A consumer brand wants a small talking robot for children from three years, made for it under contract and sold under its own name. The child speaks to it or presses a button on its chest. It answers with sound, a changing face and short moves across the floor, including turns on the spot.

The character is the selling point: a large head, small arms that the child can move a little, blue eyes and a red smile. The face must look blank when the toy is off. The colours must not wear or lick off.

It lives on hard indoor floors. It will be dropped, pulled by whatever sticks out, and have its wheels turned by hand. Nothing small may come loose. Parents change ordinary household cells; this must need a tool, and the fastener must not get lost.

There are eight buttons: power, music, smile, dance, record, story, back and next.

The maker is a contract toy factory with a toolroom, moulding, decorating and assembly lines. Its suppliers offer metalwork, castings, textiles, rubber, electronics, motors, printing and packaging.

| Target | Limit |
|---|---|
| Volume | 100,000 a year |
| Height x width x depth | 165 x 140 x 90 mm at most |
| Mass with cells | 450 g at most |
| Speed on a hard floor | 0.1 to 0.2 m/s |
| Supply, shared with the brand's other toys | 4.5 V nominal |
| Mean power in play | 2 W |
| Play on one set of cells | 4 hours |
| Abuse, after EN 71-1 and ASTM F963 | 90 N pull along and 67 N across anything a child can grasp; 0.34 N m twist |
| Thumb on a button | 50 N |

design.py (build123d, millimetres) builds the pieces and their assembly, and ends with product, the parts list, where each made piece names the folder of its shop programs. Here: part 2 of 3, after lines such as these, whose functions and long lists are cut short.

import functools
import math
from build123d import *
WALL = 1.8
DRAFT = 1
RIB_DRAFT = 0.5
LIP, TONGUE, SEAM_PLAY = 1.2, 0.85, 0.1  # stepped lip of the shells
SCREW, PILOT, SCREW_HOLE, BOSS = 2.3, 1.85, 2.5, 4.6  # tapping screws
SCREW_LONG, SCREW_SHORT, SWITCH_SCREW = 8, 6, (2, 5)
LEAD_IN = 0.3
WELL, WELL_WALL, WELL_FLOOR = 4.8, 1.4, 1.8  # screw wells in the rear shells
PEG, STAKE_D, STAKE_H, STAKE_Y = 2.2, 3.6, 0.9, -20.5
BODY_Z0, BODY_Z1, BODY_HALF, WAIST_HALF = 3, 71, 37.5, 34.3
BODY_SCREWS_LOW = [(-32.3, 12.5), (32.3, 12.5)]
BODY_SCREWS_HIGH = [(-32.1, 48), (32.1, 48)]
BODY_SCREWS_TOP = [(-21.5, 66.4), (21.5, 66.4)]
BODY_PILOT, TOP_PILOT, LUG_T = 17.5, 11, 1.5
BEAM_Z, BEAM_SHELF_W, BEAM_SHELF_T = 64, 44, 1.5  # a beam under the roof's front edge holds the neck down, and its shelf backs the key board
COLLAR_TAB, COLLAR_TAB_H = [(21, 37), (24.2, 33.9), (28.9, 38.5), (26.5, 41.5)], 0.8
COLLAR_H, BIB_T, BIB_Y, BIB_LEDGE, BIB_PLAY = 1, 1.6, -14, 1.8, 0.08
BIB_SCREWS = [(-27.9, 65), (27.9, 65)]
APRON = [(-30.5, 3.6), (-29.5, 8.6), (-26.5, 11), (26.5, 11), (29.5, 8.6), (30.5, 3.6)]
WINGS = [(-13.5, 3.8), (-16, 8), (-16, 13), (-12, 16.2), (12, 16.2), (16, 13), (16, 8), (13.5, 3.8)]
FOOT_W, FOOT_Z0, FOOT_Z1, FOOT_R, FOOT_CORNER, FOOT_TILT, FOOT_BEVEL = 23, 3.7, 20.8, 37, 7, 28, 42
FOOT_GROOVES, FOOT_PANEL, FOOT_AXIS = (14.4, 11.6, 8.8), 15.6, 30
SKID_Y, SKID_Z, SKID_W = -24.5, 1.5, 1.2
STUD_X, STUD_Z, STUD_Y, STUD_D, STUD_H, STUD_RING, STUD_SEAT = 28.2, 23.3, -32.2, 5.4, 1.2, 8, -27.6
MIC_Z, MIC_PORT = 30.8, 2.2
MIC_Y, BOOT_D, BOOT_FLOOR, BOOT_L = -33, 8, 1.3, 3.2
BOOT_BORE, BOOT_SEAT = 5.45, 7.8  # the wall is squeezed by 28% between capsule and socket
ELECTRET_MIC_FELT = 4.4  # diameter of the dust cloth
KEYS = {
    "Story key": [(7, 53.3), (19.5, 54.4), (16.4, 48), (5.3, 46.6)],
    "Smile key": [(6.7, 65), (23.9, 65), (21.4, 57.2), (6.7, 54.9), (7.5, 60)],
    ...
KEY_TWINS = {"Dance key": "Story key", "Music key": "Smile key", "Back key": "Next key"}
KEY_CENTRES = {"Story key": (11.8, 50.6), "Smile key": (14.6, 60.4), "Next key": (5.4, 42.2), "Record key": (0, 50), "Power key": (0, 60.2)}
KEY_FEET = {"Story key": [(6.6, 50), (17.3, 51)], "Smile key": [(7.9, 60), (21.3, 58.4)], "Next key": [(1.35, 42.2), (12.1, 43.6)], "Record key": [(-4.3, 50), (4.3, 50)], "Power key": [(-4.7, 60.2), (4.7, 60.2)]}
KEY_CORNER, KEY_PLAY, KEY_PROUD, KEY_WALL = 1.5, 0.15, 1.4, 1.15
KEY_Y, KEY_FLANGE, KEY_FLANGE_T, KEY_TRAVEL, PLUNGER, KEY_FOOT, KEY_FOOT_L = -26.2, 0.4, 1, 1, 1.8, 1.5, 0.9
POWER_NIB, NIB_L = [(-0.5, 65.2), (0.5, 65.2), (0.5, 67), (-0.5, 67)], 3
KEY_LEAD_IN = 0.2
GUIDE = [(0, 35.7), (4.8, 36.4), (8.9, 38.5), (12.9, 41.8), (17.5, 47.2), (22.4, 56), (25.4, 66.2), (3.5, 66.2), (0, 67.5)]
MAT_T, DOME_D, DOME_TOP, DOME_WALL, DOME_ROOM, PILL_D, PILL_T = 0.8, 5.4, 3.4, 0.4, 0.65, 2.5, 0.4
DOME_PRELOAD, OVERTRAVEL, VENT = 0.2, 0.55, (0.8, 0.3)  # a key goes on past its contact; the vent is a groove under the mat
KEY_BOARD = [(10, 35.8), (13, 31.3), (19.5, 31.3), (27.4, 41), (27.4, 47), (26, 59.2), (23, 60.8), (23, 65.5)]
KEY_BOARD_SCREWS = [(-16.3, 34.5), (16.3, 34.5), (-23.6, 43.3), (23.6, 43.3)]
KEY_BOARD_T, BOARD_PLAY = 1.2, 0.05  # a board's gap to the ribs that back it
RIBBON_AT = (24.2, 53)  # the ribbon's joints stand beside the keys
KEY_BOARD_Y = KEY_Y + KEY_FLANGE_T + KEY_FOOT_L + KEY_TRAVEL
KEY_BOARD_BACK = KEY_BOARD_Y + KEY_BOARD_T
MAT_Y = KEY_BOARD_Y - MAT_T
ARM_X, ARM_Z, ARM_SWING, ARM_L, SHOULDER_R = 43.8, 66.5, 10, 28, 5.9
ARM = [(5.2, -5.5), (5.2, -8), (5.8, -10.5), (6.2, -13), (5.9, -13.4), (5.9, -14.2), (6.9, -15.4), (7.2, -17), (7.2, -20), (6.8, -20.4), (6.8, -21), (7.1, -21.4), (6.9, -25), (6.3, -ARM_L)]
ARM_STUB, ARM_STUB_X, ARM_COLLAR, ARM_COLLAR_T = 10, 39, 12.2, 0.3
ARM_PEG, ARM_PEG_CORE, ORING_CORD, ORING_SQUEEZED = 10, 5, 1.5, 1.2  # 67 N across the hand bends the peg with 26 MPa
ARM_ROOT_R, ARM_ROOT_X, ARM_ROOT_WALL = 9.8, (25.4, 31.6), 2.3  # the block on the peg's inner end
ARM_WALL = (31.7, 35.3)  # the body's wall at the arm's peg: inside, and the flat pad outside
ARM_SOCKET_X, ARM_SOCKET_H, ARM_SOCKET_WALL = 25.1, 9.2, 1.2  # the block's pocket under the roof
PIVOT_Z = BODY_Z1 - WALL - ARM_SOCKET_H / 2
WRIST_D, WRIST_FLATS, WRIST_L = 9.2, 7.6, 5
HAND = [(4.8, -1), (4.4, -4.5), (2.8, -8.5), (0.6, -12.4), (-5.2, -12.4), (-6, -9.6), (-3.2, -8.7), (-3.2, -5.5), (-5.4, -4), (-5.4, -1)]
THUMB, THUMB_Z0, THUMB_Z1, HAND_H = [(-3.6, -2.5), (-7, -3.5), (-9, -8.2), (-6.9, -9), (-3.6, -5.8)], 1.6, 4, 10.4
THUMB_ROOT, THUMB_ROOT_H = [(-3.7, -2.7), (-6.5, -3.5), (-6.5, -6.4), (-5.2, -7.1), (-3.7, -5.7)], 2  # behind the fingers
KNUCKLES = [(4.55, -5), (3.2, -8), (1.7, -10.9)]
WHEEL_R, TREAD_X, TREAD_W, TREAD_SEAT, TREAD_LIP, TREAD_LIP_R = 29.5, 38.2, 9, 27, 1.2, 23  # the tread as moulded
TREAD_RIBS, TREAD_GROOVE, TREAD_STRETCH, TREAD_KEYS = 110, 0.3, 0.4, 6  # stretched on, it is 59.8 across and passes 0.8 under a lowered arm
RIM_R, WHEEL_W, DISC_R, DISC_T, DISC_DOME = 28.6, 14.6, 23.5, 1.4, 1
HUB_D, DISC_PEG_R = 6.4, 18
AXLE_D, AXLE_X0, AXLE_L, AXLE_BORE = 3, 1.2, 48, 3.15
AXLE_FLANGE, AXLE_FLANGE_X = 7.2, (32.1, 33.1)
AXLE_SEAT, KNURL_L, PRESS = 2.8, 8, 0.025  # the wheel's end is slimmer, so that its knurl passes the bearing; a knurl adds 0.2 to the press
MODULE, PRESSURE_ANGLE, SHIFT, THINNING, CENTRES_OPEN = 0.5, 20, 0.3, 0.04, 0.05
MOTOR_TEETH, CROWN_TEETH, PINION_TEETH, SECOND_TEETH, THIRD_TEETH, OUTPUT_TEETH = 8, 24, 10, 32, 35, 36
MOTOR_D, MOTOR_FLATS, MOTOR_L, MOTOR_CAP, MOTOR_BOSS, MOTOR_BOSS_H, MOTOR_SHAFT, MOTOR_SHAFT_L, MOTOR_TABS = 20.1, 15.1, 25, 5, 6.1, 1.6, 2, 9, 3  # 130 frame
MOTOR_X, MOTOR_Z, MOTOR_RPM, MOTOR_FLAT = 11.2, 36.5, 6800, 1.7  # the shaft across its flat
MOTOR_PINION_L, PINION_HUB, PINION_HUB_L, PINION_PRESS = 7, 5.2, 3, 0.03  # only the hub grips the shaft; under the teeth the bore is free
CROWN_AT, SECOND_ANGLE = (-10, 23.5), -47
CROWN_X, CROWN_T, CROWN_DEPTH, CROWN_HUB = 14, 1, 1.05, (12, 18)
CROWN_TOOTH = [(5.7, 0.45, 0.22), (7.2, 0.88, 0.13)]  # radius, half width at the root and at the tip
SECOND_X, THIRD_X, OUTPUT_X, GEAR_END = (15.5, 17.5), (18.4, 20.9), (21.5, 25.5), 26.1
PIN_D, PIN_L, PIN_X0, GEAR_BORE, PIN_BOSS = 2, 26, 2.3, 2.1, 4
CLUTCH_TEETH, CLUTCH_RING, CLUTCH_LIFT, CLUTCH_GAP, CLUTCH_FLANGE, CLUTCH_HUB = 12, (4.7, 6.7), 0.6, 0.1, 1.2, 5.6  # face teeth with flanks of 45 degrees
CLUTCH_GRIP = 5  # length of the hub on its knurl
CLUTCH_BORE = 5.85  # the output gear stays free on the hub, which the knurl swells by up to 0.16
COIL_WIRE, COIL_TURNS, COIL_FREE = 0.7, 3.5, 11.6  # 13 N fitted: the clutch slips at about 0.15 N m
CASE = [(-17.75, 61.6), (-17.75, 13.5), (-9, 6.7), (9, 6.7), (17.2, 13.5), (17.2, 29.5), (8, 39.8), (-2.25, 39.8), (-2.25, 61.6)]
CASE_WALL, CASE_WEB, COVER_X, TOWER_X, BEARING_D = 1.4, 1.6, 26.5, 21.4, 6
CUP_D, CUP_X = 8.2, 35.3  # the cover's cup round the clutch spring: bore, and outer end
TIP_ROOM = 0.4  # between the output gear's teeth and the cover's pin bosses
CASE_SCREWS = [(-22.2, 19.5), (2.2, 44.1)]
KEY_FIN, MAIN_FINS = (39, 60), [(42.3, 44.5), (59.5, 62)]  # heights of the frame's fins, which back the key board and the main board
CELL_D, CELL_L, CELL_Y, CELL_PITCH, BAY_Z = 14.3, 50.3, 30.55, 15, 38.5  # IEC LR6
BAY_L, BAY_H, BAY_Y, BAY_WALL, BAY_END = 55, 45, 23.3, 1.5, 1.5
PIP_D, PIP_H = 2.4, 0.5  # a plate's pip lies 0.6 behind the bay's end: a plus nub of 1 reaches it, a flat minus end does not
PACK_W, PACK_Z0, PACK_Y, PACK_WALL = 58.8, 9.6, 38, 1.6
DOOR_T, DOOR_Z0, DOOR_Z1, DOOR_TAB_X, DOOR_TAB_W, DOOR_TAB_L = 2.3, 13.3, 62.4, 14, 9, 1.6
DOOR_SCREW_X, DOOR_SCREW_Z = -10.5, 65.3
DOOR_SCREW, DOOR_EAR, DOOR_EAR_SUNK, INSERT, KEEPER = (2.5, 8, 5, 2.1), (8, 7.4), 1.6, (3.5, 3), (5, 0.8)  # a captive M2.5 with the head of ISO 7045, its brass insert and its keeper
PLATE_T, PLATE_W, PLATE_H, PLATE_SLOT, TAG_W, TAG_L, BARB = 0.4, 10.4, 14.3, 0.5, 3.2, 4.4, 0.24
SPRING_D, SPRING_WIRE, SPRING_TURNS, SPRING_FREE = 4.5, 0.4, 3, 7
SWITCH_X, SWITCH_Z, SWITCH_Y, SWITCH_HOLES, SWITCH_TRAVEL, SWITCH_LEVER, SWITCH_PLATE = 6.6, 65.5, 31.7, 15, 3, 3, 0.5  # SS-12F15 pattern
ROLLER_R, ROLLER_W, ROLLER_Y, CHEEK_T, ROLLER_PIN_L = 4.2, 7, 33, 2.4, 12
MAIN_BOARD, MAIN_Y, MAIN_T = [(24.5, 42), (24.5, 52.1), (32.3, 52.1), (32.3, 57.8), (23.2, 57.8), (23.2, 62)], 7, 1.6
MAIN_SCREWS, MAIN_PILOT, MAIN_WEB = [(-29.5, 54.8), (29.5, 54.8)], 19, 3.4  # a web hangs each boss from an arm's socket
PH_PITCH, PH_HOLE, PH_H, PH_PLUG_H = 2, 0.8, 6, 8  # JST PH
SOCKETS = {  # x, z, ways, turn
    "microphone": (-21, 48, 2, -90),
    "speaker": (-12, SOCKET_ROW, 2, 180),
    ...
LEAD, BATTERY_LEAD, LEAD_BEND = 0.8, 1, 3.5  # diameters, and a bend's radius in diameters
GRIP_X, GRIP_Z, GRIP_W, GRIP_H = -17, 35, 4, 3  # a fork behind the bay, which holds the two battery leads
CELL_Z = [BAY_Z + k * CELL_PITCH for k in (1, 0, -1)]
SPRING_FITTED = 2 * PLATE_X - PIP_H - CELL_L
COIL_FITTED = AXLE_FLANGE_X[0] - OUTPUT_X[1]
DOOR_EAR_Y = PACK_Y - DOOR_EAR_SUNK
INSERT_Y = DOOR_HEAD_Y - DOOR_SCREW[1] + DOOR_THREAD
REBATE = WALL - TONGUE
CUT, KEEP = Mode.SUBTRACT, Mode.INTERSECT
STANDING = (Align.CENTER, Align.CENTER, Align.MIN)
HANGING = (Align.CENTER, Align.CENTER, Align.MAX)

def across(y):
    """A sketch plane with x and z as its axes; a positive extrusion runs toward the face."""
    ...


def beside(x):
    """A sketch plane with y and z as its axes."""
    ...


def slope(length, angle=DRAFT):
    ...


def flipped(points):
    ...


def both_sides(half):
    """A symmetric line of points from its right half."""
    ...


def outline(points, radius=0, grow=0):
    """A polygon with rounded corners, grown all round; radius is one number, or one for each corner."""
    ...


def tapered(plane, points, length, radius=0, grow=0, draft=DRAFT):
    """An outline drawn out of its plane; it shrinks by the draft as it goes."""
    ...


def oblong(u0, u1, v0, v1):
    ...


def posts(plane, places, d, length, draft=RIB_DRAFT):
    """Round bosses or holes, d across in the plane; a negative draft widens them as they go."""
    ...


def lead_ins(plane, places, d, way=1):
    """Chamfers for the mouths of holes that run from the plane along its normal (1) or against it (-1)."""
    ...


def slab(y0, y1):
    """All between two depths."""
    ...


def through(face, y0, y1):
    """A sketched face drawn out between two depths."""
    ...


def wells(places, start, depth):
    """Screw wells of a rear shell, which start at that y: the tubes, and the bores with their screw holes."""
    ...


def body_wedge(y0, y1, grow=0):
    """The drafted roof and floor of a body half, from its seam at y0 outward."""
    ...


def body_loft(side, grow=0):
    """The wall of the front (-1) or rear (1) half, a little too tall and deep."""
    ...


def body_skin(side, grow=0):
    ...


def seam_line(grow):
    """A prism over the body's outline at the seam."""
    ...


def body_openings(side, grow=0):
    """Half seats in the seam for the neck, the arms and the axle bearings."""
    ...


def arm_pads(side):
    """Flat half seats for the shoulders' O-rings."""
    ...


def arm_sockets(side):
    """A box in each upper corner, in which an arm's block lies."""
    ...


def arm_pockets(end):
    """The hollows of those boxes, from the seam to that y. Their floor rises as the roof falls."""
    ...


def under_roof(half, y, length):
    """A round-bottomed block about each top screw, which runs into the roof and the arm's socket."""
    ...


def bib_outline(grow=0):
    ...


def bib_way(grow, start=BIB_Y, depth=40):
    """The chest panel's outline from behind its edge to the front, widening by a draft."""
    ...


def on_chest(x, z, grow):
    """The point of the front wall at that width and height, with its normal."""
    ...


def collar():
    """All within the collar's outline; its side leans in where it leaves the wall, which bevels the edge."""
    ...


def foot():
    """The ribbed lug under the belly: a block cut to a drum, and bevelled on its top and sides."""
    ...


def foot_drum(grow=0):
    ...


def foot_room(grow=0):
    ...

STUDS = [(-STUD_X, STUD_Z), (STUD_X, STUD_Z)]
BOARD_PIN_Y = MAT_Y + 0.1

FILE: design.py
def make_body_front():
    seam, web = across(0), BIB_Y + WALL
    with BuildPart() as shell:
        add([body_skin(-1), *arm_pads(-1)])
        with BuildPart():  # collar round the chest panel, and the foot's wings
            add([collar(), tapered(across(-8), WINGS, 30, 0.8)])
            add(body_loft(-1, COLLAR_H), mode=KEEP)
        for shapes, height in (([APRON], COLLAR_H / 2), ([COLLAR_TAB, flipped(COLLAR_TAB)], COLLAR_TAB_H)):
            with BuildPart():  # apron, and the tabs on the collar
                add([tapered(across(-8), shape, 32, 0.8, 0.2) for shape in shapes])
                add(body_loft(-1, height), mode=KEEP)
        with BuildPart():  # the foot with its grooves
            add(foot())
            with BuildPart(mode=CUT):
                with BuildSketch(across(-20)):
                    add(outline(oblong(-FOOT_PANEL / 2, FOOT_PANEL / 2, FOOT_Z0 + 2, FOOT_Z1 - 2.8), [0.6, 0.6, 3.4, 3.4]))
                    add(outline(oblong(-FOOT_PANEL / 2, FOOT_PANEL / 2, FOOT_Z0 + 2, FOOT_Z1 - 2.8), [0.6, 0.6, 3.4, 3.4], -0.6), mode=CUT)
                    with Locations([(0, z) for z in FOOT_GROOVES]):
                        Rectangle(FOOT_PANEL - 0.6, 0.6)
                extrude(amount=20)
                add(foot_drum(-0.4), mode=CUT)
        add(tapered(across(SKID_Y), [(-SKID_W / 2, SKID_Z), (SKID_W / 2, SKID_Z), (SKID_W, FOOT_Z0 + 1), (-SKID_W, FOOT_Z0 + 1)], SKID_Y, [0.4, 0.4, 0, 0], draft=-0.6) - slab(-0.01, 1))
        add(posts(across(STUD_Y), STUDS, STUD_RING, -4, -18))
        add([body_skin(-1, -WALL), foot_room()], mode=CUT)
        with BuildPart():  # bosses, seats and ribs
            add(posts(seam, BODY_SCREWS_HIGH, BOSS, 36, -RIB_DRAFT) + posts(across(-LUG_T), BODY_SCREWS_LOW, BOSS, 30, -RIB_DRAFT) + posts(seam, MAIN_SCREWS, BOSS + slope(2 * MAIN_Y, RIB_DRAFT), 32, -RIB_DRAFT))
            add([tapered(across(-LUG_T - 0.5), oblong(*sorted((x * 1.04, x * 1.2)), z - 0.6, z + 0.6), 30, draft=-RIB_DRAFT) for x, z in BODY_SCREWS_HIGH + BODY_SCREWS_LOW])
            add([tapered(across(-0.5), oblong(x - MAIN_WEB / 2, x + MAIN_WEB / 2, z, PIVOT_Z - ARM_SOCKET_H / 2 - 0.4), 30, draft=-RIB_DRAFT) for x, z in MAIN_SCREWS])
            add(posts(across(BOARD_PIN_Y), KEY_BOARD_SCREWS, BOSS + 0.2, 14, -RIB_DRAFT) + posts(across(KEY_BOARD_Y), KEY_BOARD_SCREWS, BOSS - 1, 2, 0))
            add(posts(across(STUD_SEAT), STUDS, STAKE_D + 1, 6, 0) + posts(across(MIC_Y + BOOT_L + 0.4), [(0, MIC_Z)], BOOT_SEAT + 2, 8, -RIB_DRAFT))
            add(arm_sockets(-1) + under_roof(BOSS / 2, -LUG_T, -LUG_T - BIB_Y))
            add(tapered(across(BIB_Y), oblong(-ARM_SOCKET_X, ARM_SOCKET_X, BEAM_Z, BODY_Z1), -WALL, draft=0))
            add(body_skin(-1, -WALL * 0.7), mode=KEEP)
            add(arm_pockets(web), mode=CUT)
        add(bib_way(BIB_PLAY) - body_loft(-1, COLLAR_H - BIB_T - 0.05), mode=CUT)  # the chest panel's ledge
        add(bib_way(-BIB_LEDGE), mode=CUT)
        add(tapered(across(BIB_Y), oblong(-BEAM_SHELF_W / 2, BEAM_SHELF_W / 2, BEAM_Z, BEAM_Z + BEAM_SHELF_T), BIB_Y - KEY_BOARD_BACK - BOARD_PLAY, draft=0.6))
        add(slab(0, 3) - seam_line(-REBATE), mode=CUT)  # leaves the tongue
        add([tapered(seam, oblong(*sorted((s * (ARM_WALL[0] - 0.4), s * BODY_HALF)), PIVOT_Z, BODY_Z1), -3, draft=0) for s in (-1, 1)], mode=CUT)  # it breaks off over the pegs
        add(body_openings(-1), mode=CUT)
        add(posts(across(MAIN_Y), MAIN_SCREWS, BOSS, MAIN_Y, -RIB_DRAFT))
        add(posts(across(MAIN_Y), MAIN_SCREWS, PILOT, MAIN_PILOT) + posts(across(-LUG_T), BODY_SCREWS_TOP, PILOT, TOP_PILOT), mode=CUT)
        add(posts(seam, BODY_SCREWS_HIGH, PILOT, BODY_PILOT) + posts(across(-LUG_T), BODY_SCREWS_LOW, PILOT, BODY_PILOT) + posts(across(KEY_BOARD_Y), KEY_BOARD_SCREWS, PILOT, 7), mode=CUT)
        add(posts(across(BIB_Y + 3), BIB_SCREWS, SCREW_HOLE, 4, 0) + posts(across(-25), STUDS, PEG + 0.2, 10, 0), mode=CUT)
        add(posts(across(MIC_Y), [(0, MIC_Z)], BOOT_SEAT, -BOOT_L - 1, -DRAFT) + posts(across(MIC_Y + 1), [(0, MIC_Z)], MIC_PORT, 8, 0), mode=CUT)
    return shell.part


def key_shape(name):
    """A key's opening and its corner radius."""
    return flipped(KEYS[KEY_TWINS[name]]) if name in KEY_TWINS else KEYS[name], 4.9 if name == "Power key" else KEY_CORNER


def key_centre(name):
    x, z = KEY_CENTRES[KEY_TWINS.get(name, name)]
    return -x if name in KEY_TWINS else x, z


def key_feet(name):
    """Where a key's two feet pass through the mat, to stop on the board."""
    return flipped(KEY_FEET[KEY_TWINS[name]]) if name in KEY_TWINS else KEY_FEET[name]


KEY_NAMES = ["Music key", "Power key", "Smile key", "Dance key", "Record key", "Story key", "Back key", "Next key"]


def make_chest_panel():
    outer, middle, inner = (body_loft(-1, COLLAR_H - t) for t in (0, BIB_T / 2, BIB_T))
    with BuildPart() as panel:
        add(outer & body_wedge(BIB_Y - SEAM_PLAY, -45))
        add(inner & body_wedge(0, -45, -BIB_T), mode=CUT)
        add(through(bib_outline(), 0, -45), mode=KEEP)
        with BuildPart():  # key guides and screw bosses
            add(tapered(across(KEY_Y), both_sides(GUIDE), 14, draft=-RIB_DRAFT))
            add(posts(across(BIB_Y), BIB_SCREWS, BOSS, 16, -RIB_DRAFT))
            add(middle, mode=KEEP)
        add([tapered(across(KEY_Y + 0.5), points, 15, r, draft=RIB_DRAFT) for points, r in map(key_shape, KEY_NAMES)], mode=CUT)
        add([tapered(across(KEY_Y), points, 1.5 * KEY_LEAD_IN, r, KEY_LEAD_IN, 45) for points, r in map(key_shape, KEY_NAMES)], mode=CUT)
        add(posts(across(BIB_Y), BIB_SCREWS, PILOT, 9) + [tapered(across(KEY_Y + 1), [(x, z + 0.5) for x, z in POWER_NIB], NIB_L + 1.2, grow=KEY_PLAY, draft=0.6)], mode=CUT)
    return panel.part


DOME_Y = KEY_Y + KEY_FLANGE_T - DOME_PRELOAD
DOME_LEAN = math.degrees(math.atan((DOME_D - DOME_TOP) / 2 / (MAT_Y - DOME_Y)))
PILL_Y = DOME_Y + KEY_FOOT_L + OVERTRAVEL  # the pill's face


def make_key(name):
    """A hollow cap whose top lies parallel to the chest."""
    (points, r), (x, z) = key_shape(name), key_centre(name)
    spot, out = on_chest(x, z, COLLAR_H)
    top = Plane(spot + Vector(0, -KEY_PROUD, 0), z_dir=out if out.Y < 0 else -out)
    back = across(KEY_Y + KEY_FLANGE_T)
    with BuildPart() as key:
        add(tapered(across(KEY_Y), points, 15, r, -KEY_PLAY, RIB_DRAFT))
        split(bisect_by=top, keep=Keep.BOTTOM)
        chamfer(key.faces().sort_by(Axis.Y)[0].edges(), 0.4)
        add(tapered(back, points, KEY_FLANGE_T, r, KEY_FLANGE, 0))
        with BuildPart(mode=CUT):
            add(tapered(back, points, 16, r, -KEY_PLAY - KEY_WALL, RIB_DRAFT))
            split(bisect_by=top.offset(-KEY_WALL - 0.3), keep=Keep.BOTTOM)
            add(tapered(back, oblong(x - 0.55, x + 0.55, z - 9, z + 9), 16, draft=-RIB_DRAFT), mode=CUT)  # a rib carries the plunger
            add(posts(back, [(x, z)], DOME_D + 0.1, KEY_TRAVEL, DOME_LEAN))  # clears the dome
            add(posts(back, [(x, z)], PLUNGER, 16, -RIB_DRAFT), mode=CUT)
        add(posts(back.offset(0.3), key_feet(name), KEY_FOOT, -KEY_FOOT_L - 0.3, 0))
        if name == "Power key":
            add(tapered(back, POWER_NIB, KEY_FLANGE_T + NIB_L, draft=0.6))  # keeps it upright
    return key.part


def key_board_outline(grow=0):
    return outline(both_sides(KEY_BOARD), 1.5, grow)


def dome_vent(name):
    """A groove that lets the air from under a dome out through the hole of a key's foot."""
    x, z = key_centre(name)
    foot_x = min(key_feet(name), key=lambda foot: abs(foot[1] - z))[0]
    return tapered(across(KEY_BOARD_Y), oblong(*sorted((x, foot_x)), z - VENT[0] / 2, z + VENT[0] / 2), VENT[1], draft=0)


MAT_AT = Vector(0, PILL_Y, KEY_CENTRES["Record key"][1])


def make_key_mat():
    """About the pill of the middle key."""
    places, rise = [key_centre(name) for name in KEY_NAMES], MAT_Y - DOME_Y
    with BuildPart() as mat, Locations(-MAT_AT):
        add(through(key_board_outline(), KEY_BOARD_Y, MAT_Y))
        add(posts(across(MAT_Y), places, DOME_D, rise, DOME_LEAN))
        add(posts(across(KEY_BOARD_Y), places, DOME_D - 2 * DOME_WALL, MAT_T - 0.2, 0) + posts(across(MAT_Y + 0.2), places, DOME_D - 2 * DOME_WALL, DOME_ROOM, DOME_LEAN), mode=CUT)
        add(posts(across(PILL_Y - PILL_T), places, PILL_D, DOME_ROOM, 0))  # each pill sits on a stub
        add(posts(across(KEY_BOARD_Y), KEY_BOARD_SCREWS, BOSS - 0.9, MAT_T, 0) + posts(across(KEY_BOARD_Y), [p for name in KEY_NAMES for p in key_feet(name)], KEY_FOOT + 0.5, MAT_T, 0), mode=CUT)
        add(tapered(across(KEY_BOARD_Y), oblong(RIBBON_AT[0] - 1.3, BODY_HALF, RIBBON_PINS[0][1] - 1.1, BODY_Z1), MAT_T, 1, draft=0), mode=CUT)  # clears the ribbon's joints
        add([dome_vent(name) for name in KEY_NAMES], mode=CUT)
        (a, z), (b, _) = KEY_FEET["Record key"][1], KEY_FEET["Story key"][0]
        bridge = oblong(a, b, z - KEY_FOOT / 2, z + KEY_FOOT / 2)
        add([tapered(across(KEY_BOARD_Y), shape, MAT_T, draft=0) for shape in (bridge, flipped(bridge))], mode=CUT)  # Record's feet share a hole with Story's and Dance's
    return mat.part


def make_mic_boot():
    with BuildPart() as boot:
        Cylinder(BOOT_D / 2, BOOT_L, align=STANDING)
        chamfer(boot.edges().sort_by(Axis.Z)[0], 0.3)
        with Locations((0, 0, BOOT_FLOOR)):
            Cylinder(BOOT_BORE / 2, BOOT_L, align=STANDING, mode=CUT)
            Cylinder(ELECTRET_MIC_FELT / 2 + 0.25, 0.8, mode=CUT)  # clears the dust cloth
        Cylinder(MIC_PORT / 2, BOOT_L, mode=CUT)
    return boot.part


STUD_STEM = STUD_SEAT - STUD_Y


def stud_body(stem):
    """A dummy screw head on z = 0."""
    with BuildPart() as stud:
        Cylinder(STUD_D / 2, STUD_H + 0.3, align=STANDING)
        fillet(stud.edges().sort_by(Axis.Z)[-1], 0.8)
        with BuildSketch(Plane.XY.offset(STUD_H + 0.3)):
            Rectangle(3.4, 1)
            Rectangle(1, 3.4)
        extrude(amount=-0.5, mode=CUT)
        Cylinder(PEG / 2, stem, align=HANGING)
    return stud.part


def make_stud():
    with BuildPart() as stud:
        add(stud_body(STUD_STEM))
        with Locations((0, 0, -STUD_STEM)):
            Cylinder(STAKE_D / 2, STAKE_H, align=HANGING)  # staked head
    return stud.part


BAY = oblong(-BAY_L / 2 + BAY_END, BAY_L / 2 - BAY_END, BAY_Z - BAY_H / 2, BAY_Z + BAY_H / 2)
BAY_BOX = oblong(-BAY_L / 2 - 1.2, BAY_L / 2 + 1.2, BAY_Z - BAY_H / 2 - BAY_WALL, BAY_Z + BAY_H / 2 + BAY_WALL)
PACK = oblong(-PACK_W / 2, PACK_W / 2, PACK_Z0, BODY_Z1 + 4)
PLATES = [(1, CELL_Z[0], PLATE_W), (-1, CELL_Z[2], PLATE_W), (-1, BAY_Z + CELL_PITCH / 2, PLATE_W + CELL_PITCH), (1, BAY_Z - CELL_PITCH / 2, PLATE_W + CELL_PITCH)]  # side, z, width
SWITCH_SCREWS = [(SWITCH_X + s * SWITCH_HOLES / 2, SWITCH_Z) for s in (-1, 1)]
CHEEK_X = ROLLER_W / 2 + 0.3


def pack(grow=0, rear=PACK_Y):
    """The battery hump on the back."""
    return tapered(across(rear), PACK, rear - 12, 4, grow - 0.3, -0.7) & body_wedge(0, 45, grow)


def tab_windows():
    return [tapered(across(PACK_Y + DOOR_T / 2 + 0.05), oblong(x - DOOR_TAB_W / 2, x + DOOR_TAB_W / 2, DOOR_Z0 - DOOR_TAB_L, DOOR_Z0 + 0.7), 4, grow=0.2, draft=0) for x in (-DOOR_TAB_X, DOOR_TAB_X)]


def door_ear(grow=0, longer=0):
    """The door's sunk ear, which its screw draws down."""
    half, rise = DOOR_EAR[0] / 2, DOOR_EAR[1] / 2
    return outline(oblong(DOOR_SCREW_X - half, DOOR_SCREW_X + half, DOOR_SCREW_Z - rise - longer, DOOR_SCREW_Z + rise), [0.6, 0.6, 3.5, 3.5], grow)


BODY_SCREWS = BODY_SCREWS_TOP + BODY_SCREWS_HIGH + BODY_SCREWS_LOW


def make_body_rear():
    tubes, bores = wells(BODY_SCREWS_HIGH + BODY_SCREWS_LOW, 0, PACK_Y)[0], wells(BODY_SCREWS, 0, PACK_Y)[1]
    inside, screw = PACK_Y - PACK_WALL, [(DOOR_SCREW_X, DOOR_SCREW_Z)]
    seat, insert_end, bay_back = DOOR_EAR_Y - PACK_WALL, INSERT_Y - INSERT[1], BAY_Y - BAY_WALL
    with BuildPart() as shell:
        add([body_skin(1), *arm_pads(1)])
        with BuildPart():
            add(pack(0, PACK_Y + DOOR_T))
            add(tapered(across(PACK_Y), oblong(-40, 40, DOOR_Z0 - 0.2, 80), -5, draft=0), mode=CUT)  # leaves a lip over the door's tabs
        add([tapered(across(ROLLER_Y + 3.4), oblong(*sorted((s * CHEEK_X, s * (CHEEK_X + CHEEK_T))), 1.7, PACK_Z0 + 1), ROLLER_Y + 3.4, grow=-0.02, draft=-RIB_DRAFT) for s in (-1, 1)])
        add([body_skin(1, -WALL), pack(-WALL + 0.1, inside) & body_wedge(0, 45, -WALL - 0.02)], mode=CUT)
        add(seam_line(SEAM_PLAY - REBATE), mode=CUT)  # rebate for the tongue
        add(tapered(across(bay_back), BAY_BOX, bay_back - inside - 0.5, draft=-RIB_DRAFT))
        with BuildPart():  # screw wells and the arms' sockets, clear of the tongue
            add(tubes + arm_sockets(1) + under_roof(WELL / 2 + WELL_WALL, 0, -PACK_Y))
            add(body_skin(1, -WALL / 3) + pack(-WALL / 3, PACK_Y - WALL / 3), mode=KEEP)
            add([slab(-1, LIP + SEAM_PLAY) - seam_line(-WALL - SEAM_PLAY), *arm_pockets(PACK_Y)], mode=CUT)
        add(posts(across(SWITCH_Y), SWITCH_SCREWS, 4, SWITCH_Y - inside - 0.5, -RIB_DRAFT))
        add([tapered(across(bay_back), oblong(GRIP_X - GRIP_W / 2, GRIP_X + GRIP_W / 2, *sorted((GRIP_Z + s * BATTERY_LEAD / 2, GRIP_Z + s * (BATTERY_LEAD / 2 + 1.3)))), GRIP_H, 0.5) for s in (-1, 1)])
        add(tapered(across(seat), oblong(DOOR_SCREW_X - 5.6, DOOR_SCREW_X + 5.6, BAY_Z + BAY_H / 2 + 1, BODY_Z1 - 1.5), seat - inside - 0.5, draft=-RIB_DRAFT))  # seat of the door's ear
        add(posts(across(insert_end), screw, 2 * INSERT[0], insert_end - seat - 0.5, -RIB_DRAFT) + [tapered(across(insert_end), oblong(DOOR_SCREW_X - 1.2, DOOR_SCREW_X + 1.2, DOOR_SCREW_Z, BODY_Z1 - 1.5), insert_end - seat - 0.5, draft=-RIB_DRAFT)])
        with BuildPart(mode=CUT):  # the bay: ribs between the cells, and a T slot for each contact plate
            add(tapered(across(BAY_Y), BAY, -17, draft=-RIB_DRAFT))
            add([tapered(across(BAY_Y), oblong(-22, 22, z - 0.6, z + 0.6), -4) for z in (BAY_Z - CELL_PITCH / 2, BAY_Z + CELL_PITCH / 2)], mode=CUT)
            for s, z, width in PLATES:
                add(tapered(across(BAY_Y), oblong(*sorted((s * (BAY_L / 2 - PLATE_SLOT), s * BAY_L / 2)), z - width / 2 - 0.1, z + width / 2 + 0.1), -17, draft=-RIB_DRAFT))
                add(tapered(across(BAY_Y), oblong(*sorted((s * (BAY_L / 2 - 3), s * (BAY_L / 2 - 0.3))), z - width / 2 + 1.1, z + width / 2 - 1.1), -17, draft=-RIB_DRAFT))
            add([tapered(across(BAY_Y + 1), oblong(*sorted((s * (BAY_L / 2 - 1.1), s * (BAY_L / 2 - 0.01))), z - TAG_W / 2 - 0.2, z + TAG_W / 2 + 0.2), 3, draft=0) for s, z, _ in PLATES[:2]])
        add(body_openings(1) + bores + tab_windows(), mode=CUT)
        add(posts(across(SWITCH_Y), SWITCH_SCREWS, 1.6, -SWITCH_SCREW[1] - 0.1, 0), mode=CUT)
        add([through(door_ear(0.2, BAY_WALL), DOOR_EAR_Y, PACK_Y + 1), *lead_ins(across(DOOR_EAR_Y), screw, DOOR_SCREW[0] + 0.4), *posts(across(INSERT_Y), screw, DOOR_SCREW[0] + 0.4, INSERT_Y - DOOR_EAR_Y, 0)], mode=CUT)
        add(posts(across(INSERT_Y), screw, INSERT[0], INSERT[1], 0), mode=CUT)
        with BuildSketch(across(inside - 1)):
            with Locations((SWITCH_X, SWITCH_Z)):
                Rectangle(SWITCH_LEVER + SWITCH_TRAVEL + 1, SWITCH_LEVER + 0.8)
        extrude(amount=-4, mode=CUT)
        add(posts(beside(-10), [(ROLLER_Y, ROLLER_R)], PIN_D - PRESS, 20, 0), mode=CUT)
    return shell.part


def make_battery_door():
    half, screw, (d, _, head, height) = PACK_W / 2 - 0.6, [(DOOR_SCREW_X, DOOR_SCREW_Z)], DOOR_SCREW
    with BuildPart() as door:
        add(through(outline(oblong(-half, half, DOOR_Z0, DOOR_Z1), [1.5, 1.5, 2, 2]), PACK_Y, PACK_Y + DOOR_T))
        chamfer(door.faces().sort_by(Axis.Y)[-1].edges(), 0.5)
        add([tapered(across(PACK_Y), oblong(x - DOOR_TAB_W / 2, x + DOOR_TAB_W / 2, DOOR_Z0 - DOOR_TAB_L, DOOR_Z0 + 2), 0.05 - DOOR_T / 2, 0.6, draft=0) for x in (-DOOR_TAB_X, DOOR_TAB_X)])
        add([tapered(across(PACK_Y), oblong(-20, 20, z - 0.6, z + 0.6), 2.5, 0.4) for z in (BAY_Z - CELL_PITCH / 2, BAY_Z + CELL_PITCH / 2)])  # ribs between the cells
        add([through(door_ear(), DOOR_EAR_Y, PACK_Y), through(door_ear(), PACK_Y, PACK_Y + DOOR_T)])
        add(posts(across(DOOR_EAR_Y), screw, d + 0.2, -DOOR_T, 0) + posts(across(PACK_Y + DOOR_T), screw, head + 0.3, height, 0), mode=CUT)
        add(posts(across(DOOR_EAR_Y), screw, KEEPER[0] - 2 * PRESS, -KEEPER[1], 0), mode=CUT)
    return door.part


def plate_outline(width, tag):
    """A contact plate: x runs up the bay, y from its floor to the door. The barbs bite into the slot."""
    half = width / 2
    right = [(half, 0), (half, 2.5), (half + BARB, 4), (half, 4.3), (half, PLATE_H)]
    return [*([(TAG_W / 2, -TAG_L), (TAG_W / 2, 0)] if tag else []), *right, *flipped(right), *([(-TAG_W / 2, 0), (-TAG_W / 2, -TAG_L)] if tag else [])]


TAG_HOLE, TAG_HOLE_Y = 1, 1.6 - TAG_L
TERMINAL_PIPS = [(0, CELL_Y - BAY_Y)]
BRIDGE_PIPS = [(s * CELL_PITCH / 2, CELL_Y - BAY_Y) for s in (-1, 1)]


def contact_plate(width, pips, tag):
    """An embossed pip meets a cell's plus, or centres the spring for its minus."""
    with BuildPart() as plate:
        with BuildSketch():
            add(outline(plate_outline(width, tag)))
            if tag:
                with Locations((0, TAG_HOLE_Y)):
                    Circle(TAG_HOLE / 2, mode=CUT)
        extrude(amount=PLATE_T)
        add(posts(Plane.XY.offset(PLATE_T), pips, PIP_D + 2 * PIP_H, PIP_H, 45))
        add(posts(Plane.XY, pips, PIP_D + 2 * PIP_H, PIP_H, 45), mode=CUT)
    return plate.part


def make_terminal_plate():
    return contact_plate(PLATE_W, TERMINAL_PIPS, True)


def make_bridge_plate():
    return contact_plate(PLATE_W + CELL_PITCH, BRIDGE_PIPS, False)


def make_contact_spring():
    with BuildPart() as spring:
        Cylinder(SPRING_D / 2, SPRING_FITTED, align=STANDING)
        Cylinder(SPRING_D / 2 - SPRING_WIRE, SPRING_FITTED, align=STANDING, mode=CUT)
    return spring.part


def make_roller():
    half = ROLLER_W / 2
    with BuildPart() as roller:
        with BuildSketch(Plane.XZ):
            with BuildLine():
                ThreePointArc((ROLLER_R - 0.8, -half), (ROLLER_R, 0), (ROLLER_R - 0.8, half))
                Polyline((ROLLER_R - 0.8, half), (PIN_D / 2 + 0.1, half), (PIN_D / 2 + 0.1, -half), (ROLLER_R - 0.8, -half))
            make_face()
        revolve(axis=Axis.Z)
    return roller.part

# ---------------------------------------------------------------- arms and wheels

PEG_Z, PEG_SHOULDER = PIVOT_Z - ARM_Z, ARM_WALL[1] + ORING_SQUEEZED - ARM_X
ROOT_X = [x - ARM_X for x in ARM_ROOT_X]


def wrist(y, length, grow=0):
    """The flatted spigot of the hand."""
    with BuildPart() as spigot:
        with BuildSketch(across(y)):
            Circle(WRIST_D / 2 + grow)
            Rectangle(2 * WRIST_D, WRIST_FLATS + 2 * grow, mode=KEEP)
        extrude(amount=-length, taper=RIB_DRAFT + 0.1)
    return spigot.part


def arm_core():
    return wrist(-ARM_L, 12.5, 0.05).fuse(*posts(across(-ARM_L + 5), [(0, 0)], 7, -ARM_L + 3, DRAFT))


def arm_root(grow=0):
    """The block, about the peg: as much of a disc as lies in the socket both with the arm level and with it lowered."""
    half, reach = ARM_SOCKET_H / 2 - 0.02 + grow, ARM_ROOT_R + 2
    socket = outline(both_sides([(0, -half), (reach, slope(reach) - half), (reach, half - slope(reach)), (0, half)]))
    with BuildSketch() as root:
        Circle(ARM_ROOT_R + grow)
        add(socket, mode=KEEP)
        add(socket, rotation=-ARM_SWING, mode=KEEP)
    return root.face()


def on_peg(x):
    return beside(x).shift_origin((x, 0, PEG_Z))


def peg_core():
    with BuildPart() as core:
        extrude(on_peg(ROOT_X[0]) * arm_root(-ARM_ROOT_WALL), ROOT_X[1] - ROOT_X[0] - ARM_ROOT_WALL, dir=(1, 0, 0), taper=DRAFT)
        add(posts(on_peg(ROOT_X[0]), [(0, 0)], ARM_PEG_CORE, PEG_SHOULDER + 0.6 - ROOT_X[0], DRAFT))
    return core.part


def make_arm():
    """The +x arm about its shoulder ball. The peg lies lower, so that its block fits under the body's roof."""
    waist, centre, collar = -math.sqrt(SHOULDER_R**2 - ARM[0][0] ** 2), [(0, 0)], PEG_SHOULDER + ARM_COLLAR_T
    with BuildPart() as arm:
        with BuildSketch():
            with BuildLine():
                RadiusArc((0, SHOULDER_R), (ARM[0][0], waist), SHOULDER_R)
                Polyline((ARM[0][0], waist), *ARM[1:], (0, -ARM_L), (0, SHOULDER_R))
            make_face()
        revolve(axis=Axis.Y)
        add(posts(beside(ARM_STUB_X - ARM_X), centre, ARM_STUB, ARM_X - ARM_STUB_X - 2, 0))
        add(Solid.make_loft([Wire.make_circle(ARM_COLLAR / 2, on_peg(collar)), Wire.make_circle(ARM_STUB / 2, beside(ARM_STUB_X - ARM_X))]))
        add(posts(on_peg(collar), centre, ARM_COLLAR, -ARM_COLLAR_T, 0) + posts(on_peg(PEG_SHOULDER), centre, ARM_PEG, ROOT_X[1] - 0.15 - PEG_SHOULDER, 0) + lead_ins(on_peg(PEG_SHOULDER), centre, ARM_PEG, -1))
        with BuildPart():  # the block holds the arm in, and stops it on roof and floor at once
            add([tapered(Plane.XY.offset(PEG_Z), oblong(*ROOT_X, -ARM_L, ARM_L), s * ARM_SOCKET_H, draft=0.6) for s in (-1, 1)])
            extrude(on_peg(ROOT_X[0]) * arm_root(), ARM_X, dir=(1, 0, 0), mode=KEEP)
        add([arm_core(), peg_core()], mode=CUT)
    return arm.part


def make_right_arm():
    return mirror(make_arm(), Plane.YZ)


def hand_core():
    return tapered(across(WRIST_L), oblong(-1.7, 2, -2.5, 2.5), WRIST_L + 7.5, 1) + tapered(across(-7), oblong(-1.4, 0.7, -2.2, 2.2), 3.9, 0.8)


def make_left_hand():
    """The hand at +x, about its wrist."""
    with BuildPart() as hand:
        with BuildPart():  # curled fingers
            add([tapered(Plane.XY, HAND, s * HAND_H / 2, 1.1, draft=2) for s in (-1, 1)])
            add(tapered(across(0), oblong(-9, 5.1, -HAND_H / 2 - 0.3, HAND_H / 2 + 0.3), 14, [1, 3.6, 3.6, 1], draft=4.5), mode=KEEP)
            add([p for s in (-1, 1) for p in posts(Plane.XY, KNUCKLES, 1, s * HAND_H / 2, -DRAFT)], mode=CUT)
        with BuildPart() as cuff:
            add(posts(across(0), [(0, 0)], 2 * ARM[-1][0] - 0.6, 3, 8))
            fillet(cuff.edges().sort_by(Axis.Y)[0], 1)
        add(tapered(Plane.XY.offset(THUMB_Z0), THUMB, THUMB_Z1 - THUMB_Z0, 0.6))
        add(tapered(Plane.XY.offset(THUMB_Z0), THUMB_ROOT, -THUMB_ROOT_H, 0.6))
        add(wrist(0, WRIST_L))
        add(hand_core(), mode=CUT)
    return hand.part


def make_right_hand():
    return mirror(make_left_hand(), Plane.YZ)


DISC_Z = WHEEL_W - DISC_T
DISC_PEGS = [(DISC_PEG_R * math.cos(a), DISC_PEG_R * math.sin(a)) for a in (math.radians(30 + 120 * k) for k in range(3))]


def tread_keys(grow=0):
    key = tapered(Plane.XY.offset(TREAD_W), oblong(TREAD_SEAT - 0.9, TREAD_SEAT + 0.8, -1, 1), TREAD_LIP - TREAD_W, grow=grow, draft=RIB_DRAFT)
    return [key.rotate(Axis.Z, 360 / TREAD_KEYS * k) for k in range(TREAD_KEYS)]


def make_wheel():
    """z runs outward from the tread's inner face."""
    seat, web, bore = TREAD_SEAT, DISC_Z - 1.7, AXLE_X0 + AXLE_L - TREAD_X
    with BuildPart() as wheel:
        with BuildSketch(Plane.XZ):
            with BuildLine():
                Polyline((DISC_R + 0.9, WHEEL_W), (DISC_R + 0.1, WHEEL_W), (DISC_R + 0.1, DISC_Z), (0, DISC_Z), (0, web), (DISC_R + 0.3, web), (seat - 1.7, TREAD_W), (seat - 1.6, TREAD_LIP), (seat - 0.4, TREAD_LIP), (seat - 0.12, TREAD_LIP + 0.6), (seat + 0.02, TREAD_W), (RIM_R, TREAD_W))
                RadiusArc((RIM_R, TREAD_W), (DISC_R + 0.9, WHEEL_W), -7)
            make_face()
        revolve(axis=Axis.Z)
        add(posts(Plane.XY.offset(0.2), [(0, 0)], HUB_D, web, -RIB_DRAFT) + tread_keys())
        rib = tapered(Plane.XY.offset(4), oblong(2, seat - 1.1, -0.5, 0.5), web - 3.5, draft=-RIB_DRAFT) & Solid.make_cone(seat + 6, DISC_R, WHEEL_W - 1)
        add([rib.rotate(Axis.Z, 60 * k) for k in range(6)])
        add(posts(Plane.XY, [(0, 0)], AXLE_SEAT - PRESS, bore, 0) + posts(Plane.XY, [(0, 0)], AXLE_D + 0.5, bore - KNURL_L + 0.5, 4) + posts(Plane.XY.offset(web - 1), DISC_PEGS, 2.5, 4, 0), mode=CUT)
    return wheel.part


def make_wheel_disc():
    with BuildPart() as disc:
        with BuildSketch(Plane.XZ):
            with BuildLine():
                TangentArc((0, WHEEL_W + DISC_DOME), (DISC_R, WHEEL_W), tangent=(1, 0))
                Polyline((DISC_R, WHEEL_W), (DISC_R, DISC_Z), (DISC_R - 2, DISC_Z), (DISC_R - 2.5, DISC_Z + 0.2))
                TangentArc((0, DISC_Z + DISC_DOME), (DISC_R - 2.5, DISC_Z + 0.2), tangent=(1, 0))
                Line((0, DISC_Z + DISC_DOME), (0, WHEEL_W + DISC_DOME))
            make_face()
        revolve(axis=Axis.Z)
        add(posts(Plane.XY.offset(DISC_Z + 0.8), DISC_PEGS, 2.3, -3, 0))
    return disc.part


def make_tread():
    edge, bore = 0.9, TREAD_SEAT - TREAD_STRETCH
    with BuildPart() as tread:
        with BuildSketch(Plane.XZ):
            add(outline([(TREAD_LIP_R, 0), (WHEEL_R - edge, 0), (WHEEL_R, edge), (WHEEL_R, TREAD_W - edge), (WHEEL_R - edge, TREAD_W), (bore, TREAD_W), (bore, TREAD_LIP), (TREAD_LIP_R, TREAD_LIP)]))
        revolve(axis=Axis.Z)
        with BuildSketch():
            with PolarLocations(WHEEL_R, TREAD_RIBS, 180 / TREAD_RIBS + 90):
                Polygon((-TREAD_GROOVE, 0), (0.1, -0.5), (0.1, 0.5), align=None)
        extrude(amount=TREAD_W, mode=CUT)
        add(tread_keys(0.05), mode=CUT)
    return tread.part


# ---------------------------------------------------------------- drive


def centres(teeth):
    """The last mesh is not opened."""
    return MODULE * (teeth + PINION_TEETH) / 2 + (0 if teeth == OUTPUT_TEETH else CENTRES_OPEN)


AXLE_AT = (0, WHEEL_R)
SECOND_AT = (CROWN_AT[0] + centres(SECOND_TEETH) * math.cos(math.radians(SECOND_ANGLE)), CROWN_AT[1] + centres(SECOND_TEETH) * math.sin(math.radians(SECOND_ANGLE)))


def bearing_to(a, b):
    return math.degrees(math.atan2(b[1] - a[1], b[0] - a[0]))


def third_centre():
    """Where the third gear meshes with both the second and the output gear."""
    span, a, b = math.dist(AXLE_AT, SECOND_AT), centres(OUTPUT_TEETH), centres(THIRD_TEETH)
    turn = math.radians(bearing_to(AXLE_AT, SECOND_AT)) + math.acos((span**2 + a**2 - b**2) / (2 * span * a))
    return AXLE_AT[0] + a * math.cos(turn), AXLE_AT[1] + a * math.sin(turn)


THIRD_AT = third_centre()
GEAR_PINS = [CROWN_AT, SECOND_AT, THIRD_AT]
GEAR_SPANS = [CROWN_HUB, (SECOND_X[0], THIRD_X[1] + 0.4), (THIRD_X[0], GEAR_END)]
END_PLAY = 0.15


def meshed(angle, at, to, teeth):
    """The angle of the wheel at 'to' whose gap takes a tooth of the pinion at 'at'."""
    line = bearing_to(at, to)
    return line + 180 + 180 / teeth - (angle - line) * PINION_TEETH / teeth


CROWN_PHASE = 90 + 180 / CROWN_TEETH
SECOND_PHASE = meshed(CROWN_PHASE, CROWN_AT, SECOND_AT, SECOND_TEETH)
THIRD_PHASE = meshed(SECOND_PHASE, SECOND_AT, THIRD_AT, THIRD_TEETH)
OUTPUT_PHASE = meshed(THIRD_PHASE, THIRD_AT, AXLE_AT, OUTPUT_TEETH)


def polar(r, angle):
    return Vector(r * math.cos(angle), r * math.sin(angle))


def teeth_face(teeth, shift, addendum=1):
    """An involute wheel with a tooth on +x."""
    pitch, alpha, involute = MODULE * teeth / 2, math.radians(PRESSURE_ANGLE), lambda a: math.tan(a) - a
    base, tip, root = pitch * math.cos(alpha), pitch + MODULE * (addendum + shift), pitch - MODULE * (1.25 - shift)
    half = lambda r: (math.pi / 2 + 2 * shift * math.tan(alpha)) / teeth - THINNING / (2 * pitch) + involute(alpha) - involute(math.acos(min(1, base / r)))
    start, edges = max(base, root), []
    for k in range(teeth):
        mid, step = 2 * math.pi * k / teeth, 2 * math.pi / teeth
        up, down = ([polar(r, mid + s * half(r)) for r in (start, (start + tip) / 2, tip)] for s in (-1, 1))
        feet = [polar(root, mid - half(root)), polar(root, mid + half(root))]
        edges += [Edge.make_three_point_arc(*up), Edge.make_line(up[2], down[2]), Edge.make_three_point_arc(*down), Edge.make_line(feet[1], polar(root, mid + step - half(root)))]
        edges += [Edge.make_line(feet[0], up[0]), Edge.make_line(down[0], feet[1])] if base > root else []
    return Face(Wire(edges))


def pinion_face():
    return teeth_face(PINION_TEETH, SHIFT, 0.9)


def shaft_face(grow=0):
    """The section of the motor's shaft at its flat."""
    with BuildSketch() as section:
        Circle(MOTOR_SHAFT / 2 + grow)
        with Locations((MOTOR_FLAT - MOTOR_SHAFT / 2 + grow, 0)):
            Rectangle(MOTOR_SHAFT, MOTOR_SHAFT, align=(Align.MIN, Align.CENTER), mode=CUT)
    return section.face()


def make_motor_pinion():
    with BuildPart() as pinion:
        Cylinder(PINION_HUB / 2, PINION_HUB_L, align=STANDING)
        extrude(teeth_face(MOTOR_TEETH, 0.4, 0.75), MOTOR_PINION_L, dir=(0, 0, 1))
        extrude(shaft_face(-PINION_PRESS / 2), MOTOR_PINION_L, mode=CUT)
        extrude(Plane.XY.offset(PINION_HUB_L) * shaft_face(0.01), MOTOR_PINION_L, mode=CUT)
        add(lead_ins(Plane.XY, [(0, 0)], MOTOR_SHAFT), mode=CUT)
    return pinion.part


def make_crown_gear():
    """z = 0 is the face on which the crown's teeth stand."""
    ends = [Wire.make_polygon([(r, -root, 0), (r, root, 0), (r, tip, -CROWN_DEPTH), (r, -tip, -CROWN_DEPTH)]) for r, root, tip in CROWN_TOOTH]
    tooth = Solid.make_loft(ends, ruled=True)
    with BuildPart() as gear:
        Cylinder(CROWN_TOOTH[1][0] + 0.1, CROWN_T, align=STANDING)
        add([tooth.rotate(Axis.Z, 360 * k / CROWN_TEETH) for k in range(CROWN_TEETH)])
        Cylinder(PIN_BOSS / 2, CROWN_X - CROWN_HUB[0], align=HANGING)
        extrude(pinion_face(), CROWN_HUB[1] - CROWN_X, dir=(0, 0, 1))
        Cylinder(GEAR_BORE / 2, PIN_L, mode=CUT)
    return gear.part


def compound_gear(teeth, wheel, span):
    with BuildPart() as gear:
        extrude(teeth_face(teeth, -SHIFT), wheel[1] - wheel[0], dir=(0, 0, 1))
        extrude(pinion_face(), span[1] - span[0], dir=(0, 0, 1))
        with BuildSketch():  # coring between hub and rim
            Circle(MODULE * teeth / 2 - 2)
            Circle(PIN_BOSS / 2 + 0.4, mode=CUT)
        extrude(amount=wheel[1] - wheel[0] - 1.2, mode=CUT)
        Cylinder(GEAR_BORE / 2, PIN_L, mode=CUT)
    return gear.part


def make_second_gear():
    return compound_gear(SECOND_TEETH, SECOND_X, GEAR_SPANS[1])


def make_third_gear():
    return compound_gear(THIRD_TEETH, THIRD_X, GEAR_SPANS[2])


OUTPUT_W = OUTPUT_X[1] - OUTPUT_X[0]
OUTPUT_D = MODULE * (OUTPUT_TEETH + 2 - 2 * SHIFT)


def clutch_teeth(grow=0):
    """The hub's face teeth, on its flange; grown, they are the gaps that take them in the output gear."""
    low, high, middle = CLUTCH_FLANGE, CLUTCH_FLANGE + CLUTCH_GAP + CLUTCH_LIFT + grow, CLUTCH_FLANGE + CLUTCH_GAP + CLUTCH_LIFT / 2
    half = lambda r, z: math.pi * r / (2 * CLUTCH_TEETH) + middle - z
    ends = [Wire.make_polygon([(r, -half(r, low), low), (r, half(r, low), low), (r, half(r, high), high), (r, -half(r, high), high)]) for r in (CLUTCH_RING[0] - 2 * grow, CLUTCH_RING[1] + 2 * grow)]
    tooth = Solid.make_loft(ends, ruled=True)
    return [tooth.rotate(Axis.Z, 360 * k / CLUTCH_TEETH) for k in range(CLUTCH_TEETH)]


CLUTCH_R = CLUTCH_RING[1] + 0.2


def make_output_gear():
    """It is free on the hub; when a wheel is forced, it rides up the face teeth against the spring."""
    with BuildPart() as gear:
        extrude(teeth_face(OUTPUT_TEETH, -SHIFT), OUTPUT_W, dir=(0, 0, 1))
        Cylinder(CLUTCH_R + 0.2, CLUTCH_FLANGE + CLUTCH_GAP, align=STANDING, mode=CUT)
        add(clutch_teeth(CLUTCH_GAP), mode=CUT)
        Cylinder(CLUTCH_BORE / 2, 3 * OUTPUT_W, mode=CUT)
    return gear.part


def make_clutch_hub():
    """It is pressed on until its sleeve meets the axle's flange, which sets the spring's length."""
    centre, length, flange, grip = [(0, 0)], OUTPUT_W + COIL_FITTED, Plane.XY.offset(CLUTCH_FLANGE), Plane.XY.offset(CLUTCH_GRIP)
    with BuildPart() as hub:
        Cylinder(CLUTCH_R, CLUTCH_FLANGE, align=STANDING)
        add(posts(flange, centre, CLUTCH_HUB, length - CLUTCH_FLANGE, 0.6) + clutch_teeth())
        add(posts(Plane.XY, centre, AXLE_D - PRESS, CLUTCH_GRIP, 0) + posts(grip, centre, AXLE_D + 0.25, length - CLUTCH_GRIP, -0.6), mode=CUT)
        add(posts(grip, centre, AXLE_D + 0.25, -0.5, 20) + lead_ins(Plane.XY.offset(length), centre, AXLE_D + 0.3, -1), mode=CUT)
    return hub.part


def make_clutch_spring():
    with BuildPart() as spring:
        Cylinder(AXLE_FLANGE / 2, COIL_FITTED, align=STANDING)
        Cylinder(AXLE_FLANGE / 2 - COIL_WIRE, COIL_FITTED, align=STANDING, mode=CUT)
    return spring.part


PIN_TIP = 0.2
FLANGE_Z, SEAT_Z = [x - AXLE_X0 for x in AXLE_FLANGE_X], AXLE_L - KNURL_L
AXLE_KNURLS = [(OUTPUT_X[0] - AXLE_X0, OUTPUT_X[0] - AXLE_X0 + CLUTCH_GRIP), (SEAT_Z, AXLE_L - LEAD_IN)]
AXLE_PROFILE = [
    *((0, 0), (AXLE_D / 2 - LEAD_IN, 0), (AXLE_D / 2, LEAD_IN)),
    *((AXLE_D / 2, FLANGE_Z[0]), (AXLE_FLANGE / 2, FLANGE_Z[0]), (AXLE_FLANGE / 2, FLANGE_Z[1]), (AXLE_D / 2, FLANGE_Z[1])),
    *((AXLE_D / 2, SEAT_Z - 0.4), (AXLE_SEAT / 2, SEAT_Z), (AXLE_SEAT / 2, AXLE_L - LEAD_IN), (AXLE_SEAT / 2 - LEAD_IN, AXLE_L), (0, AXLE_L)),
]


def rod(d, length, tip):
    with BuildPart() as part:
        Cylinder(d / 2, length, align=STANDING)
        chamfer(part.edges().filter_by(GeomType.CIRCLE), tip)
    return part.part


def make_axle():
    """Its flange seats the clutch spring, and keeps the axle in the case when a wheel is pulled."""
    with BuildPart() as axle:
        with BuildSketch(Plane.XZ):
            Polygon(*AXLE_PROFILE, align=None)
        revolve(axis=Axis.Z)
    return axle.part


def make_gear_pin():
    return rod(PIN_D, PIN_L, PIN_TIP)


def make_roller_pin():
    return rod(PIN_D, ROLLER_PIN_L, PIN_TIP)


CASE_CORNERS = [0.6, 5, 5, 5, 5, 5, 5, CASE_WALL + 0.5, 0.6]
BULKHEAD_Z = (MOTOR_Z - CASE_WALL, MOTOR_Z)
DECK_Z = CASE[6][1]


def case_tub(x, length, grow, draft):
    return tapered(beside(x), CASE, length, CASE_CORNERS, grow, draft)


def motor_seats(side, grow=0):
    """Half bores for the motor's two bosses, and a slot for its terminals, on the side -1 (frame) or 1 (cover) of the parting."""
    y, top, r = CROWN_AT[0], CASE[0][1], MOTOR_BOSS / 2 + 0.05 + grow
    seats = [Solid.make_cylinder(r, 3.4, Plane((MOTOR_X, y, z - 1))) for z in (BULKHEAD_Z[0], top)]
    return [*seats, tapered(beside(MOTOR_X - side), oblong(y - 1.4, y + 1.4, top - 1, top + 2.4), side * (8.4 + grow), grow=grow + 0.1)]


def case_ears(x, length, draft):
    """Screw ears at the front and in the nook behind the motors."""
    (fy, fz), (ny, nz), r = *CASE_SCREWS, BOSS / 2
    front = [(fy - r, fz - r), (CASE[0][0] - 0.7, fz - r), (CASE[0][0] - 0.7, fz + r), (fy - r, fz + r)]
    nook = [(CASE[-1][0] + 0.7, nz - r), (ny + r, nz - r), (ny + r, nz + r), (CASE[-1][0] + 0.7, nz + r)]
    return [tapered(beside(x), front, length, [r - 0.1, 0, 0, r - 0.1], draft=draft), tapered(beside(x), nook, length, [0, r - 0.1, r - 0.1, 0], draft=draft)]


def make_gear_frame():
    """The middle of the gear case: a tray on each side of one web."""
    deep = MOTOR_X - CASE_WEB / 2
    with BuildPart() as frame:
        add([case_tub(0, MOTOR_X, CASE_WALL + slope(MOTOR_X, 0.6), 0.6), *case_ears(0, MOTOR_X, 0.6)])
        add(case_tub(MOTOR_X, -deep, 0, 0.6), mode=CUT)
        add(tapered(beside(MOTOR_X), oblong(CASE[0][0] - 0.5, CASE[-1][0], BULKHEAD_Z[0], BULKHEAD_Z[1] - 0.1), -MOTOR_X, draft=-0.6))
        add(tapered(beside(0), oblong(CROWN_AT[0] - 3, CROWN_AT[0] + 3, MOTOR_Z + 3, MOTOR_Z + 17), MOTOR_X - MOTOR_D / 2 - 0.03, 1, draft=0))  # pad under the can
        fins = [oblong(KEY_BOARD_BACK + BOARD_PLAY, CASE[0][0] - 0.7, *KEY_FIN), *(oblong(CASE[-1][0] + 0.7, MAIN_Y - BOARD_PLAY, *span) for span in MAIN_FINS)]
        add([tapered(beside(0), fin, CASE_WEB / 2, 0.5, draft=0) for fin in fins])
        for at, (x, _) in zip(GEAR_PINS, GEAR_SPANS):
            add(posts(beside(x - END_PLAY), [at], PIN_BOSS + 0.4, END_PLAY - x, -0.6))
        add(posts(beside(THIRD_X[0] - 0.6), [AXLE_AT], AXLE_BORE + 2.5, 0.6 - THIRD_X[0], -0.6))
        add(posts(beside(PIN_X0 - 0.1), GEAR_PINS, PIN_D + 0.11, PIN_L, -RIB_DRAFT) + posts(beside(AXLE_X0 - 0.1), [AXLE_AT], AXLE_BORE, PIN_L, -RIB_DRAFT) + posts(beside(MOTOR_X), CASE_SCREWS, PILOT, -deep), mode=CUT)
        add(motor_seats(-1), mode=CUT)
        mirror(about=Plane.YZ)
    return frame.part


def cover_room(grow=0):
    """The inside of a cover: deep over the gears, shallow over the motor."""
    step = tapered(beside(TOWER_X + grow), oblong(-30, 30, DECK_Z - 0.3 + grow, 80), 10, draft=-DRAFT)
    return case_tub(MOTOR_X, COVER_X + grow - MOTOR_X, grow, 0.6) - step


CUP_FLOOR = AXLE_FLANGE_X[1] + 0.2


def make_left_cover():
    (x, z), outside = BODY_SCREWS_LOW[1], COVER_X + CASE_WALL
    with BuildPart() as cover:
        add([cover_room(CASE_WALL), *case_ears(MOTOR_X, WALL, 0)])
        add(posts(beside(BODY_HALF - 0.1), [AXLE_AT], BEARING_D, COVER_X + 0.5 - BODY_HALF, -0.6) + posts(beside(COVER_X), GEAR_PINS, PIN_BOSS, PIN_X0 + PIN_L + 1.1 - COVER_X, DRAFT))
        add(posts(beside(CUP_X), [AXLE_AT], CUP_D + 2 * CASE_WALL, COVER_X + 0.5 - CUP_X, -0.6))
        add(tapered(beside(outside - 0.5), oblong(-LUG_T, 0, z - 3, z + 3), x + 2.9 - outside, grow=0.04, draft=RIB_DRAFT))  # the forked lug under a body screw
        add(through(outline(oblong(x - SCREW_HOLE / 2, x + 9, z - SCREW_HOLE / 2, z + SCREW_HOLE / 2), 1.2), -LUG_T - 1, 1), mode=CUT)
        add(cover_room(), mode=CUT)
        add(tapered(beside(MOTOR_X), oblong(CASE[0][0] - 0.5, CROWN_AT[0] + 1, BULKHEAD_Z[0], BULKHEAD_Z[1] - 0.1), outside - 0.5 - MOTOR_X, draft=-RIB_DRAFT))
        for at, (_, end) in zip(GEAR_PINS, GEAR_SPANS):
            add(posts(beside(end + END_PLAY), [at], PIN_BOSS + 0.15, COVER_X + 0.5 - end, -0.6))
        add(posts(beside(COVER_X), [AXLE_AT], OUTPUT_D + 2 * TIP_ROOM, CROWN_HUB[1] - COVER_X, -0.6), mode=CUT)  # the bosses are relieved round the output gear
        add(posts(beside(PIN_X0 + PIN_L + 0.1), GEAR_PINS, PIN_D + 0.04, -15, -RIB_DRAFT) + posts(beside(BODY_HALF), [AXLE_AT], AXLE_BORE, TOWER_X - BODY_HALF, -RIB_DRAFT) + posts(beside(MOTOR_X), CASE_SCREWS, SCREW_HOLE, WALL, 0), mode=CUT)
        add(posts(beside(CUP_FLOOR), [AXLE_AT], CUP_D, COVER_X - 0.1 - CUP_FLOOR, -0.6) + lead_ins(beside(CUP_FLOOR), [AXLE_AT], AXLE_BORE + 0.1) + motor_seats(1), mode=CUT)
        add([cone for at, (_, end) in zip(GEAR_PINS, GEAR_SPANS) for cone in lead_ins(beside(end + END_PLAY), [at], PIN_D + 0.2)], mode=CUT)
    return cover.part


def make_right_cover():
    return mirror(make_left_cover(), Plane.YZ)


# ---------------------------------------------------------------- boards


def row(x, y, ways, turn=0):
    """The pins of a plug or ribbon, centred on a place."""
    steps = [polar(PH_PITCH * (k - (ways - 1) / 2), math.radians(turn)) for k in range(ways)]
    return [(x + step.X, y + step.Y) for step in steps]


def bare_board(shape, thickness, screws, leads):
    with BuildPart() as board:
        with BuildSketch():
            add(shape)
            with Locations(screws):
                Circle(SCREW_HOLE / 2, mode=CUT)
            with Locations(leads):
                Circle(PH_HOLE / 2, mode=CUT)
        extrude(amount=thickness)
    return board.part


def plain_outline(size, middle):
    return outline(oblong(-size[0] / 2, size[0] / 2, middle - size[1] / 2, middle + size[1] / 2), 1.5)


def socket_pins(name):
    return row(*SOCKETS[name])


def main_board_outline():
    return outline(both_sides(MAIN_BOARD), 1.1)
